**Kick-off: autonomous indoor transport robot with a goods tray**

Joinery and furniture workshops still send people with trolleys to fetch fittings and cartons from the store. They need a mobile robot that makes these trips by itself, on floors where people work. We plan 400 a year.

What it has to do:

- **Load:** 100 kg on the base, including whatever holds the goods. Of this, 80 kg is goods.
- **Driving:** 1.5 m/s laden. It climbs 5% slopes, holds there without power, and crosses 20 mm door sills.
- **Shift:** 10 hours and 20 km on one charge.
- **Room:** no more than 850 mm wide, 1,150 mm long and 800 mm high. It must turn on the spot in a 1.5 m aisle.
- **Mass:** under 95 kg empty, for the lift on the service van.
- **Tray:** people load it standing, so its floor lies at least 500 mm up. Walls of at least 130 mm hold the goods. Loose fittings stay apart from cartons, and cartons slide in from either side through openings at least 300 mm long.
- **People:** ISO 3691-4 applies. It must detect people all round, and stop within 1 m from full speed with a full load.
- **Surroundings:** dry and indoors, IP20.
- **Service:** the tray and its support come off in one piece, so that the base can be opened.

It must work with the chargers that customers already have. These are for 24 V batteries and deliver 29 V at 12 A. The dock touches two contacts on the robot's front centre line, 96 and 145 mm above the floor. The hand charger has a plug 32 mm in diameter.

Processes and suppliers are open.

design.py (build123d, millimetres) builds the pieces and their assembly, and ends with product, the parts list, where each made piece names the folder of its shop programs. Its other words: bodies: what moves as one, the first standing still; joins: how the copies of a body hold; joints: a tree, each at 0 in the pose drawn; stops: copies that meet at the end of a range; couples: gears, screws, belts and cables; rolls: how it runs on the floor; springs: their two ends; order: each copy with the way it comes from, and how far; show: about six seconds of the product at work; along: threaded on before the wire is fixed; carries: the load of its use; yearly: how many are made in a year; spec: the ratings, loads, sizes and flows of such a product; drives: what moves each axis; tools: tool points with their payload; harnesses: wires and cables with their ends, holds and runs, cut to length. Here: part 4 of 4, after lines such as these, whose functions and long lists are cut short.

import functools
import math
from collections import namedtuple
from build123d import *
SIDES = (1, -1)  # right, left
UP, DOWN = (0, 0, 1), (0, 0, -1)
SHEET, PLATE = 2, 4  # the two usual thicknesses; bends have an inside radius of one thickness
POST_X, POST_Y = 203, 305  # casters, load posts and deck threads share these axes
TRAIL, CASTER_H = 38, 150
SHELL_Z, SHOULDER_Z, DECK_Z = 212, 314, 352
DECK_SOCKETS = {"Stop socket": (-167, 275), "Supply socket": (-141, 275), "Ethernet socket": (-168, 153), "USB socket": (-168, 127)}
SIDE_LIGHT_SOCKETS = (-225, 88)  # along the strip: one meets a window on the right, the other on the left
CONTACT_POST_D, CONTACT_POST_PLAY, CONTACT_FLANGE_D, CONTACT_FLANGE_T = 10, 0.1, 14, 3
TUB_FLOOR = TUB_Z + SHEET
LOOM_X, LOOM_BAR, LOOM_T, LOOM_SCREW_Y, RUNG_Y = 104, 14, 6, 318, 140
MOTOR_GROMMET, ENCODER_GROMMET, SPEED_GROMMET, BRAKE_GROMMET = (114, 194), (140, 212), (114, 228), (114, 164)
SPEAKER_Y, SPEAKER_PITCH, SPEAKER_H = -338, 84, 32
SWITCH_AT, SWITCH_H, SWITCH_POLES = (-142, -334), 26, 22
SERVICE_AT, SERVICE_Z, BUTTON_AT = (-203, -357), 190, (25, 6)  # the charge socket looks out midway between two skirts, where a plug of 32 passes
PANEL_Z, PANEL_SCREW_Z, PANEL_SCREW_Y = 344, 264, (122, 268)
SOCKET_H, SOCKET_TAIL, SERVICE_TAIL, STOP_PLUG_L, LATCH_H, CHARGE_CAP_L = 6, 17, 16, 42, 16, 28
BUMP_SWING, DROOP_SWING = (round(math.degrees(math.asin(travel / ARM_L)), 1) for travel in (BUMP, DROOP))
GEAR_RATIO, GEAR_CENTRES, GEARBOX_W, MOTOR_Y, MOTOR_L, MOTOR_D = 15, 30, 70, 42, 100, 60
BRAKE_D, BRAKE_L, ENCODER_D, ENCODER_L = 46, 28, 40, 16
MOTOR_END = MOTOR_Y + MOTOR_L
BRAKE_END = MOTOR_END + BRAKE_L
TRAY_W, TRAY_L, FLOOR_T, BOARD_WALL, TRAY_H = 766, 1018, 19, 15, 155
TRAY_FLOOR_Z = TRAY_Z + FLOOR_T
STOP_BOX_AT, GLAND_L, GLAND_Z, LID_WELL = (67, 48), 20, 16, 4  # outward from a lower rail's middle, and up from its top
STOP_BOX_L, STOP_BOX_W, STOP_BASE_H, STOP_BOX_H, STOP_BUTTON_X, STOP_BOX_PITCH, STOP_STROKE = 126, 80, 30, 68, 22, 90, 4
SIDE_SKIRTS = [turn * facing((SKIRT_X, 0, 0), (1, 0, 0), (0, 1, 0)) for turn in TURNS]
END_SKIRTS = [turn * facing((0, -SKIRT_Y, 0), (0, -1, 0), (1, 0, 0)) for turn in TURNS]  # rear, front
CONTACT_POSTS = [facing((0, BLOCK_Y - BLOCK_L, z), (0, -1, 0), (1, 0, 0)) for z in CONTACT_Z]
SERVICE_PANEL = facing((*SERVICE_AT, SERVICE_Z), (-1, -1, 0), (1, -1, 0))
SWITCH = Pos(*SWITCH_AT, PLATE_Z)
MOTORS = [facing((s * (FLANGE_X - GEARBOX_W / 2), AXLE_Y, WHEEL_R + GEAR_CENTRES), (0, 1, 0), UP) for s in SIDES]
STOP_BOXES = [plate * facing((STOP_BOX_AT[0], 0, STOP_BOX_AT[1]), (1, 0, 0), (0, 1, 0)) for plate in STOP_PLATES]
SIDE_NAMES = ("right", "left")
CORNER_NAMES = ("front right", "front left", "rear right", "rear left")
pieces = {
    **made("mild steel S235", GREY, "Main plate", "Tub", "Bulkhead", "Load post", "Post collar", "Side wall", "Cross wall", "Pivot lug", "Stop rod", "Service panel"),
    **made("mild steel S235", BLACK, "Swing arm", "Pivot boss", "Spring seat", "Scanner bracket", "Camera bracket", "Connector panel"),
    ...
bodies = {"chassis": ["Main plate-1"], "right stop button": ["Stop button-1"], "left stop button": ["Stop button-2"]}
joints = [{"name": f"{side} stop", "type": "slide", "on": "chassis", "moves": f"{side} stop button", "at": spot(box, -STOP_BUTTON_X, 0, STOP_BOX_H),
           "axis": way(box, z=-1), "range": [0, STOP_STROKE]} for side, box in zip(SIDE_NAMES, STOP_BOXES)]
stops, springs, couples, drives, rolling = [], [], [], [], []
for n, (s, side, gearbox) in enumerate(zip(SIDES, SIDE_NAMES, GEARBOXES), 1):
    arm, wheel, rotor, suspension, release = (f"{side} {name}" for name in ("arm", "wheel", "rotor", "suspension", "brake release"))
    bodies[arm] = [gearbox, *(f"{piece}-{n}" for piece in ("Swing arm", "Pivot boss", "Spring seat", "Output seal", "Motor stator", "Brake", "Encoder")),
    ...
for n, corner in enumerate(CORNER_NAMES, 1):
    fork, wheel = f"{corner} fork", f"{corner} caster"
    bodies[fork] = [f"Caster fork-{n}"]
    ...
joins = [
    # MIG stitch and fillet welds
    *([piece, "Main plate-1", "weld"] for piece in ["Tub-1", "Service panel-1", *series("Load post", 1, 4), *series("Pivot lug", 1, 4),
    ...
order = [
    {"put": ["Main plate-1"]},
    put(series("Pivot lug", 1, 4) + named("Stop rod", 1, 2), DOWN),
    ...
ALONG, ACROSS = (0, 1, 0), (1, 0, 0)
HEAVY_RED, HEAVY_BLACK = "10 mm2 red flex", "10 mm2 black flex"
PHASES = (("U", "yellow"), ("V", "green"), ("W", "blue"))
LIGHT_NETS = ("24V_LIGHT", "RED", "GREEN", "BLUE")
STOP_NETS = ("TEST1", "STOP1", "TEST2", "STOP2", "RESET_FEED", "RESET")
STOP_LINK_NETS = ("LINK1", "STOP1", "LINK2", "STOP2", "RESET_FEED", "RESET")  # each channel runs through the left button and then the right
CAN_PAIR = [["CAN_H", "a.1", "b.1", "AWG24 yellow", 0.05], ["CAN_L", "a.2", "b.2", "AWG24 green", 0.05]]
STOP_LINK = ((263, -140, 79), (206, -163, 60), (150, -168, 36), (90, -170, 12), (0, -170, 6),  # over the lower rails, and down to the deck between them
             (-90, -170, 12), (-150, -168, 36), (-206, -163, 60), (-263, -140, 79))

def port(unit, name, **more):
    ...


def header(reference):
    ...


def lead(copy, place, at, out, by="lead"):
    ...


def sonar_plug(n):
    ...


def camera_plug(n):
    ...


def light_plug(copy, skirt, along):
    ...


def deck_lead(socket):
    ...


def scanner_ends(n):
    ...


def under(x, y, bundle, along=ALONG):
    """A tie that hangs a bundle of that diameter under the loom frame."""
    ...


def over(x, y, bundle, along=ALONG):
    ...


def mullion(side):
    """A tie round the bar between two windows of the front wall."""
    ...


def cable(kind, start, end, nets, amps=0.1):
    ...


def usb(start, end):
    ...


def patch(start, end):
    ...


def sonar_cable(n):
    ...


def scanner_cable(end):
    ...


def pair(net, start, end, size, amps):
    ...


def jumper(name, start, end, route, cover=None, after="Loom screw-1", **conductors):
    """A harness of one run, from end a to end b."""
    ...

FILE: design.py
def link(name, net, start, end, length, apex, size=HEAVY_RED, amps=28.5):
    """One wire that arches from terminal to terminal on the rail."""
    a, b = port(*start), port(*end)
    return jumper(name, a, b, [length, [(a["at"][0] + b["at"][0]) / 2, (a["at"][1] + b["at"][1]) / 2, apex]], after="Contactor-1", wires=[[net, "a.1", "b.1", size, amps]])


def loom(name, ends, holds, runs, **conductors):
    return {"name": name, "after": "Loom screw-1", "ends": ends, "holds": holds, "runs": runs, **conductors}


def headers(*references):
    return {reference: header(reference) for reference in references}


def wall_tie(y, z, bundle):
    """A tie round the left wall, above one of its windows."""
    return {"tie": "Side wall-2", "at": [(SHEET + bundle) / 2 - POST_X, y, z], "along": ALONG}


def grip(grommet, s, x, y):
    return {"grommet": {"by": grommet, "at": [s * x, y, CASTER_H + PLATE / 2], "along": UP, "after": grommet}}


def encoder_lead(n, up, inward):
    return lead(f"Encoder-{n}", MOTORS[n - 1], (up, -SIDES[n - 1] * inward, BRAKE_END + ENCODER_L), UP)


def drive_harnesses(n):
    """Each lead hangs in a loop beside the arm's pivot, and its grommet grips it in the main plate."""
    s, side = SIDES[n - 1], SIDE_NAMES[n - 1]
    tag = side[0].upper()
    return [loom(f"{side.title()} motor",
                 {"motor": lead(f"Motor stator-{n}", MOTORS[n - 1], (0, -s * MOTOR_D / 2, MOTOR_END - 14), (0, -s, 0)), "drive": port("Motor controller-1", f"{side} motor")},
                 grip(f"Motor grommet-{n}", s, *MOTOR_GROMMET),
                 [{"via": ["motor", 165, [s * 105, 115, 90], [s * 108, 172, 96], "grommet", 160, [s * 82, 182, 232], "drive"], "cover": "braid"}],
                 wires=[[f"{tag}_{phase}", f"motor.{pin}", f"drive.{pin}", f"2.5 mm2 {colour} silicone", 12] for pin, (phase, colour) in enumerate(PHASES, 1)]),
            loom(f"{side.title()} brake",
                 {"brake": lead(f"Brake-{n}", MOTORS[n - 1], (0, -s * BRAKE_D / 2, MOTOR_END + 12), (0, -s, 0)), "relay": port("Brake relay-1", side)},
                 grip(f"Encoder grommet-{n + 4}", s, *BRAKE_GROMMET),
                 [["brake", 100, [s * 116, 140, 100], "grommet", 265, [s * 112, 175, 250], [s * 62, 232, 255], "relay"]],
                 cables=[cable("2x0.34 robot cable", "relay", "brake", (f"{tag}_BRAKE", f"{tag}_BRAKE_0V"), 0.3)]),
            loom(f"{side.title()} encoder",
                 {"encoder": encoder_lead(n, 10, 10), "drive": port("Motor controller-1", f"{side} encoder")},
                 grip(f"Encoder grommet-{n}", s, *ENCODER_GROMMET),
                 [["encoder", 100, [s * 144, 195, 112], "grommet", 175, [s * 96, 206, 230], "drive"]],
                 cables=[cable("8x0.14 screened robot cable", "encoder", "drive", [f"{tag}_{net}" for net in ("5V", "0V", "A", "B", "HALL1", "HALL2", "HALL3", "HEAT")])])]


def speed_harness(n, route, ends=(), holds=(), runs=(), cables=()):
    """An encoder's second read head has a cable of its own to the speed monitor."""
    s, side = SIDES[n - 1], SIDE_NAMES[n - 1]
    nets = [f"{side[0].upper()}_SAFE_{net}" for net in ("5V", "0V", "A", "NOT_A", "B", "NOT_B")]
    return loom(f"{side.title()} speed", {"encoder": encoder_lead(n, -2, 15), "monitor": port("Speed monitor-1", side), **dict(ends)},
                {**grip(f"Encoder grommet-{n + 2}", s, *SPEED_GROMMET), **dict(holds)},
                [["encoder", 125, [s * 126, 206, 102], "grommet", *route, "monitor"], *runs],
                cables=[cable("6x0.14 screened robot cable", "encoder", "monitor", nets), *cables])


harnesses = [
    link("Main link", "BAT", ("Main breaker-1", "inner"), ("Plus block-1", "b"), 88, 242),
    link("Contactor link", "DRIVE_MID", ("Contactor-1", "inner"), ("Contactor-2", "outer"), 120, 266, amps=24),
    link("Control link", "BAT", ("Plus block-1", "d"), ("Control breaker-1", "inner"), 120, 256, amps=4.9),
    link("Latch link", "CTRL_FUSED", ("Control breaker-1", "outer"), ("Latching relay-1", "outer"), 55, 234, "1.5 mm2 red", 4.9),
    link("Charge link", "CHG", ("Charge relay-1", "plus"), ("Charge breaker-1", "inner"), 59, 236, "2.5 mm2 red", 12),
    link("Charge feed", "BAT", ("Charge breaker-1", "outer"), ("Plus block-1", "c"), 130, 262, amps=12),
    link("Charge return", "GND", ("Charge relay-1", "minus"), ("Minus block-1", "a"), 148, 262, "2.5 mm2 black", 12),
    link("Socket link", "SOCKET_LIVE>CLOSE_SOCKET", ("Charge relay-1", "socket live"), ("Charge relay-1", "close socket"), 32, 224, "0.5 mm2 orange", 0.05),
    loom("Drive link", {"a": port("Plus block-1", "a"), "b": port("Contactor-1", "outer")}, {"t1": wall_tie(-120, 262, 6.2)},
         [["a", 105, "t1", 85, "b"]], wires=[["BAT", "a.1", "b.1", HEAVY_RED, 24]]),
    loom("Battery",
         {"battery": port("Battery-1", "power"), "minus": port("Minus block-1", "d"), "switch": lead("Disconnect-1", SWITCH, (SWITCH_POLES / 2, 0, SWITCH_H), UP, "ferrule")},
         {"fork": {"at": [-50, -213, 232], "along": ACROSS}, "t1": over(-LOOM_X, -288, 7)},
         [{"via": ["battery", 74, "fork"], "cover": "braid"}, ["fork", 100, [-90, -185, 236], "minus"],
          {"via": ["fork", 150, [-60, -220, 280], [-86, -250, 315], "t1", 170, [-116, -320, 297], [-129, -338, 268], "switch"], "cover": "braid"}],
         wires=[["BAT_CELLS", "battery.1", "switch.1", HEAVY_RED, 28.5], ["GND", "battery.2", "minus.1", HEAVY_BLACK, 28.5]]),
    jumper("Switched battery", lead("Disconnect-1", SWITCH, (-SWITCH_POLES / 2, 0, SWITCH_H), UP, "ferrule"), port("Main breaker-1", "outer"),
           [285, [-156, -330, 265], [-166, -300, 296], [-180, -240, 290]], wires=[["BAT_SWITCHED", "a.1", "b.1", HEAVY_RED, 28.5]]),
    jumper("Charge socket", lead("Charge socket-1", SERVICE_PANEL, (0, 0, -SERVICE_TAIL), DOWN), port("Charge relay-1", "socket"),
           [205, [-174, -332, 208], [-170, -325, 265], [-166, -303, 286]], "braid", wires=[*pair("CHG_SOCKET", "a", "b", "2.5 mm2", 12), ["PILOT", "a.3", "b.3", "1 mm2 white", 0.01]]),
    loom("Charge control", {"a": port("Speed monitor-1", "charge"), "b": port("Charge relay-1", "control")}, {"t1": wall_tie(-48, 273, 4), "t2": wall_tie(-185, 273, 4)},
         [["a", 225, [-190, 112, 255], [-198, 60, 270], "t1", 145, "t2", 110, [-184, -245, 255], "b"]],
         cables=[cable("4x0.14 cable", "a", "b", ("CLOSE_DOCK", "DOCK_LIVE", "PILOT", "GND"), 0.05)]),
    loom("Power loom",
         {"contactor": port("Contactor-2", "inner"), "return": port("Minus block-1", "c"), "plus": port("Motor controller-1", "plus"), "minus": port("Motor controller-1", "minus"),
          "latch": port("Latching relay-1", "inner"), "control return": port("Minus block-1", "b"), "converter": port("Converter-1", "in"), "dock": port("Charge relay-1", "dock"),
          **{name: {**lead(f"Contact post-{n}", CONTACT_POSTS[n - 1], (0, 0, CONTACT_FLANGE_T), out, "ring M5"), "row": (0, -1, 0)}
             for n, name, out in ((1, "lower", (-0.6, 0.8, 0)), (2, "upper", (-1, 0, 0)))}},
         {"t1": under(-LOOM_X, -205, 7), "t2": under(-LOOM_X, -70, 11), "t3": under(-LOOM_X, 70, 11), "t4": under(-LOOM_X, 165, 7), "t5": under(-LOOM_X, 245, 7),
          "t6": under(-30, 0, 6, ACROSS), "t7": under(70, 0, 6, ACROSS), "fork": {"at": [-30, 338, 185], "along": (0.3, 0.5, -0.8)}},
         [["dock", 110, "t1", 140, "t2", 145, "t3", 100, "t4", 85, "t5"], {"via": ["t5", 165, [-40, 305, 218], "fork"], "cover": "braid"}, ["fork", 55, "upper"], ["fork", 95, "lower"],
          ["return", 140, "t2"], ["control return", 150, [-140, -130, 266], "t2"], ["latch", 90, "t2"], ["contactor", 110, "t3"], ["t3", 150, "plus"], ["t3", 160, "minus"],
          ["t2", 120, "t6", 105, "t7", 190, [130, -40, 255], "converter"]],
         wires=[["DRIVE", "contactor.1", "plus.1", HEAVY_RED, 24], ["GND", "return.1", "minus.1", HEAVY_BLACK, 24],
                ["CTRL", "latch.1", "converter.1", "1.5 mm2 red", 4.9], ["GND", "control return.1", "converter.2", "1.5 mm2 black", 4.9],
                ["CHG_DOCK", "upper.1", "dock.1", "2.5 mm2 red", 12], ["GND", "lower.1", "dock.2", "2.5 mm2 black", 12]]),
    *drive_harnesses(1), *drive_harnesses(2),
    speed_harness(1, [225, [122, 215, 240], [85, 152, 268], "t1", 66, "t2", 145, [-100, 142, 255]],
                  {"gateway": port("Speed monitor-1", "lan"), "lan": port("Router-1", "lan2")}, {"t1": under(45, RUNG_Y, 8, ACROSS), "t2": under(-20, RUNG_Y, 8, ACROSS)},
                  [["gateway", 135, [-100, 126, 258], "t2"], ["t1", 200, [110, 125, 266], [165, 80, 298], "lan"]], [patch("gateway", "lan")]),
    speed_harness(2, [190, [-142, 180, 245]]),
    *(jumper(f"{name.title()} coil", port("Safety controller-1", name), port(f"Contactor-{n}", "coil"), route,
             cables=[cable("4x0.25 cable", "a", "b", [f"K{n}_{net}" for net in ("A1", "A2", "21", "22")], 0.13)])
      for n, name, route in ((1, "first", [150, [-162, -15, 300]]), (2, "second", [100, [-135, 8, 284]]))),
    loom("Safety loom",
         {"enable": port("Safety controller-1", "drive"), "brake": port("Safety controller-1", "brake"), "drive": port("Motor controller-1", "safety"), "coil": port("Brake relay-1", "coil")},
         {"t1": under(-62, RUNG_Y, 7, ACROSS)},
         [["enable", 110, [-118, 112, 277], [-95, 135, 262], "t1", 130, [-25, 160, 255], "drive"], ["brake", 135, [-116, 100, 280], [-95, 130, 260], "t1", 180, [-15, 200, 262], "coil"]],
         cables=[cable("5x0.25 cable", "enable", "drive", ("STO1", "STO2", "QUICK_STOP", "DRIVE_LOGIC", "GND"), 0.2),
                 cable("4x0.25 cable", "brake", "coil", ("BRAKE", "BRAKE_RETURN", "BRAKE_TEST", "BRAKE_STATE"), 0.6)]),
    loom("Rear scanner",
         {**scanner_ends(1), "rear": port("Safety controller-1", "rear"), "usb": port("Computer-1", "usb1")},
         {"t1": over(LOOM_X, -240, 8), "t2": over(LOOM_X, -150, 8), "t3": over(LOOM_X, -65, 8), "t4": over(LOOM_X, 98, 4), "t5": over(35, 0, 6, ACROSS), "t6": over(-72, 0, 6, ACROSS)},
         [["scanner", 115, "t1", 90, "t2", 85, "t3", 110, "t5", 115, "t6", 175, [-140, 42, 318], "rear"], ["scan data", 130, "t1"], ["t3", 170, "t4", 160, [150, 180, 322], "usb"]],
         cables=[scanner_cable("rear"), usb("scan data", "usb")]),
    loom("Deck loom",
         {**scanner_ends(2), **headers("J5", "J6"), "front": port("Safety controller-1", "front"), "stop": port("Safety controller-1", "stop"), "lan": port("Router-1", "lan3"),
          **{socket: deck_lead(socket) for socket in DECK_SOCKETS}, **{f"usb{n}": port("Computer-1", f"usb{n}") for n in (2, 4, 5, 6)},
          "camera": camera_plug(1)},
         {"wall": mullion(-1), "t1": over(-LOOM_X, 255, 9), "t2": over(-LOOM_X, 200, 12), "t3": over(-45, RUNG_Y, 9, ACROSS), "t4": over(75, RUNG_Y, 10, ACROSS)},
         [["scanner", 100, "t1", 55, "t2", 100, "t3", 125, "t4"], ["scan data", 115, "t1"], ["camera", 105, [-88, 328, 150], "wall", 190, [-85, 340, 272], [-102, 312, 297], "t1"],
          ["Stop socket", 125, [-150, 255, 296], "t2"], ["Supply socket", 110, "t2"], ["t2", 185, [-150, 105, 305], "front"], ["t2", 150, [-150, 135, 290], "stop"],
          ["t2", 210, [-104, 140, 290], [-70, 113, 270], "J5"], ["Ethernet socket", 155, [-145, 152, 280], "t3"], ["USB socket", 155, [-145, 130, 283], "t3"],
          ["J6", 170, [-5, 118, 270], "t4"], ["t4", 160, [165, 100, 305], "lan"], ["t4", 180, [175, 180, 330], "usb2"], ["t4", 220, [165, 238, 338], "usb6"],
          ["t4", 195, [165, 212, 335], "usb4"], ["t4", 190, [142, 240, 322], "usb5"]],
         cables=[scanner_cable("front"), cable("6x0.14 cable", "Stop socket", "stop", STOP_NETS), patch("Ethernet socket", "lan"),
                 usb("J6", "usb2"), usb("scan data", "usb6"), usb("USB socket", "usb4"), usb("camera", "usb5")],
         wires=[["24V_DECK", "J5.1", "Supply socket.1", "AWG22 brown", 2], ["GND", "J5.2", "Supply socket.3", "AWG22 blue", 2]]),  # M12 A: plus on pin 1, minus on pin 3
    loom("Right camera",
         {"camera": camera_plug(2), "usb": port("Computer-1", "usb3")},
         {"wall": mullion(1), "t1": over(LOOM_X, 285, 4)},
         [["camera", 105, [88, 328, 150], "wall", 160, [85, 340, 272], [102, 318, 294], "t1", 125, [140, 240, 322], "usb"]], cables=[usb("camera", "usb")]),
    loom("Front loom",
         {**headers("J13", "J14", "J15"), "sonar 1": sonar_plug(1), "sonar 2": sonar_plug(2), "light": light_plug("End light-2", END_SKIRTS[1], 0)},
         {"fork": {"at": [30, 318, 205], "along": (0, 0.8, -0.6)}, "t1": under(LOOM_X, 235, 9), "t2": under(LOOM_X, 175, 9)},
         [["sonar 1", 170, [86, 347, 96], [55, 338, 150], "fork", 145, [45, 290, 228], "t1", 62, "t2", 155, "J13"], ["sonar 2", 240, [-86, 347, 96], [-20, 325, 112], [32, 340, 156], "fork"],
          ["light", 75, [14, 348, 186], "fork"], ["t2", 170, "J14"], ["t2", 180, "J15"]],
         cables=[sonar_cable(1), sonar_cable(2), cable("4x0.14 cable", "J13", "light", LIGHT_NETS, 0.13)]),
    loom("Rear loom",
         {**headers("J1", "J10", "J12", "J16", "J17", "J18"), "sonar 3": sonar_plug(3), "sonar 4": sonar_plug(4), "converter": port("Converter-1", "out"),
          "speaker": lead("Speaker-1", Pos(0, SPEAKER_Y, TUB_FLOOR), (0, 0, SPEAKER_H), UP),
          "rear light": light_plug("End light-1", END_SKIRTS[0], 0), "side light": light_plug("Side light-1", SIDE_SKIRTS[0], SIDE_LIGHT_SOCKETS[0])},
         {"fork": {"at": [25, -318, 205], "along": (0, 0.8, 0.6)}, "t1": under(LOOM_X, -235, 9), "t2": under(LOOM_X, -140, 11), "t3": under(LOOM_X, -50, 11)},
         [["sonar 3", 190, [86, -347, 96], [45, -335, 112], [25, -340, 152], "fork", 150, [40, -290, 228], "t1", 100, "t2", 95, "t3", 150, "J1"],
          ["sonar 4", 210, [-86, -347, 96], [-40, -335, 112], [-5, -340, 152], "fork"], ["speaker", 135, [10, -342, 152], "fork"], ["rear light", 75, [12, -348, 186], "fork"],
          ["converter", 155, [120, -225, 248], "t2"], ["side light", 200, [203, -225, 208], [160, -215, 215], "t2"], ["t3", 165, "J10"], ["t3", 175, "J12"], ["t3", 190, "J16"], ["t3", 210, "J17"], ["t3", 220, "J18"]],
         cables=[sonar_cable(3), sonar_cable(4), cable("4x0.14 cable", "J12", "rear light", LIGHT_NETS, 0.13), cable("4x0.14 cable", "J10", "side light", LIGHT_NETS, 0.25),
                 cable("2x0.14 cable", "J18", "speaker", ("SPK_P", "SPK_N"), 0.5)],
         wires=pair("+24V", "converter", "J1", "AWG18", 4.4)),
    loom("Left loom",
         {**headers("J9", "J11"), "coil": port("Latching relay-1", "coil"), "button": lead("Power button-1", SERVICE_PANEL, (*BUTTON_AT, -SERVICE_TAIL), DOWN),
          "light": light_plug("Side light-2", SIDE_SKIRTS[1], SIDE_LIGHT_SOCKETS[1])},
         {"t1": over(-LOOM_X, -225, 4), "t2": over(-LOOM_X, -175, 4), "t3": over(-LOOM_X, -45, 6)},
         [["button", 270, [-195, -331, 216], [-175, -335, 300], [-140, -300, 312], "t1", 55, "t2", 135, [-135, -130, 285], "coil", 135, [-135, -98, 280], "t3", 170, [-80, -16, 262], "J9"],
          ["light", 190, [-203, -88, 205], [-160, -86, 262], "t3", 165, [-72, -18, 262], "J11"]],
         cables=[cable("4x0.14 cable", "J11", "light", LIGHT_NETS, 0.25)],
         wires=[["LATCH_FEED", "coil.1", "button.1", "AWG24 red", 0.1], ["SET", "button.2", "coil.2", "AWG24 white", 0.1], ["SET", "coil.2", "J9.1", "AWG24 white", 0.01],
                ["OFF", "coil.3", "J9.2", "AWG24 violet", 0.1], ["GND", "coil.4", "J9.3", "AWG24 black", 0.1]]),
    jumper("Battery CAN", header("J8"), port("Battery-1", "can"), [150, [-21, -16, 205]], "twisted", wires=CAN_PAIR),
    jumper("Drive CAN", header("J7"), port("Motor controller-1", "can"), [80, [51, 128, 208]], "twisted", wires=CAN_PAIR),
    jumper("Safety supply", header("J4"), port("Safety controller-1", "supply"), [195, [-80, 70, 262], [-102, 52, 296]], "twisted", wires=pair("24V_SAFETY", "a", "b", "AWG20", 1.6)),
    loom("Computer supply", {**headers("J2"), "computer": port("Computer-1", "supply")}, {"t1": under(LOOM_X, 112, 4)},
         [{"via": ["J2", 125, "t1", 150, [135, 145, 280], [175, 165, 318], "computer"], "cover": "twisted"}], wires=pair("24V_PC", "J2", "computer", "AWG20", 1.3)),
    loom("Router supply", {**headers("J3"), "router": port("Router-1", "supply")}, {"t1": under(LOOM_X, 45, 4)},
         [{"via": ["J3", 120, [98, 62, 255], "t1", 120, [170, 20, 296], "router"], "cover": "twisted"}], wires=pair("24V_ROUTER", "J3", "router", "AWG20", 0.25)),
    jumper("Network", port("Computer-1", "lan"), port("Router-1", "lan4"), [140, [178, 140, 326]], cables=[patch("a", "b")]),
    jumper("Stop link", lead("Stop box base-1", STOP_BOXES[0], (-STOP_BOX_L / 2 - GLAND_L, 0, GLAND_Z), (-1, 0, 0)),
           lead("Stop box base-2", STOP_BOXES[1], (STOP_BOX_L / 2 + GLAND_L, 0, GLAND_Z), (1, 0, 0)),
           [694, *([x, y, DECK_Z + z] for x, y, z in STOP_LINK)],
           after="Plate screw-3", cables=[cable("6x0.25 cable", "a", "b", STOP_LINK_NETS)]),
    jumper("Stop cable", lead("Stop box base-2", STOP_BOXES[1], (-STOP_BOX_L / 2 - GLAND_L, 0, GLAND_Z), (-1, 0, 0)),
           {"on": "Stop socket-1", "drawn": "Stop plug-1", "by": "M12 8", "at": [*DECK_SOCKETS["Stop socket"], PANEL_Z + SOCKET_H + STOP_PLUG_L], "out": UP},
           [270, [-270, 160, 446], [-225, 225, 450], [-180, 263, 433]],
           after="Plate screw-3", cables=[cable("6x0.25 cable", "a", "b", STOP_NETS)]),
]

SWIVELS = [f"{corner} swivel" for corner in CORNER_NAMES]

product = {
    "name": "Autonomous transport robot with plywood tray",
    "yearly": 400,
    "pieces": pieces,
    "bodies": bodies,
    "joins": joins,
    "joints": joints,
    "stops": stops,
    "springs": springs,
    "couples": couples,
    "drives": drives,
    "rolls": {"along": [0, 1, 0], "wheels": rolling},
    "tools": [{"on": "Tray floor-1", "at": [0, 0, TRAY_FLOOR_Z], "payload_kg": 80}],
    "carries": [{"on": ["Tray floor-1"], "newtons": 800}],
    "harnesses": harnesses,
    "order": order,
    "show": [{"light": True, "seconds": 0.5},
             {"move": {"roll": 700}, "seconds": 2},
             {"move": {"right suspension": BUMP_SWING, "left suspension": BUMP_SWING}, "seconds": 0.4},
             {"move": {"right suspension": 0, "left suspension": 0}, "seconds": 0.4},
             {"move": {"roll": 620, **dict.fromkeys(SWIVELS, 180)}, "seconds": 1},
             {"move": {"roll": 0}, "seconds": 1.8},
             {"move": {"right stop": STOP_STROKE, "left stop": STOP_STROKE}, "seconds": 0.3}],
    "spec": {"size": [TRAY_W, TRAY_L, TRAY_FLOOR_Z + TRAY_H], "grams": 85000, "volts": 24, "ip": 20, "run_hours": 10},
}
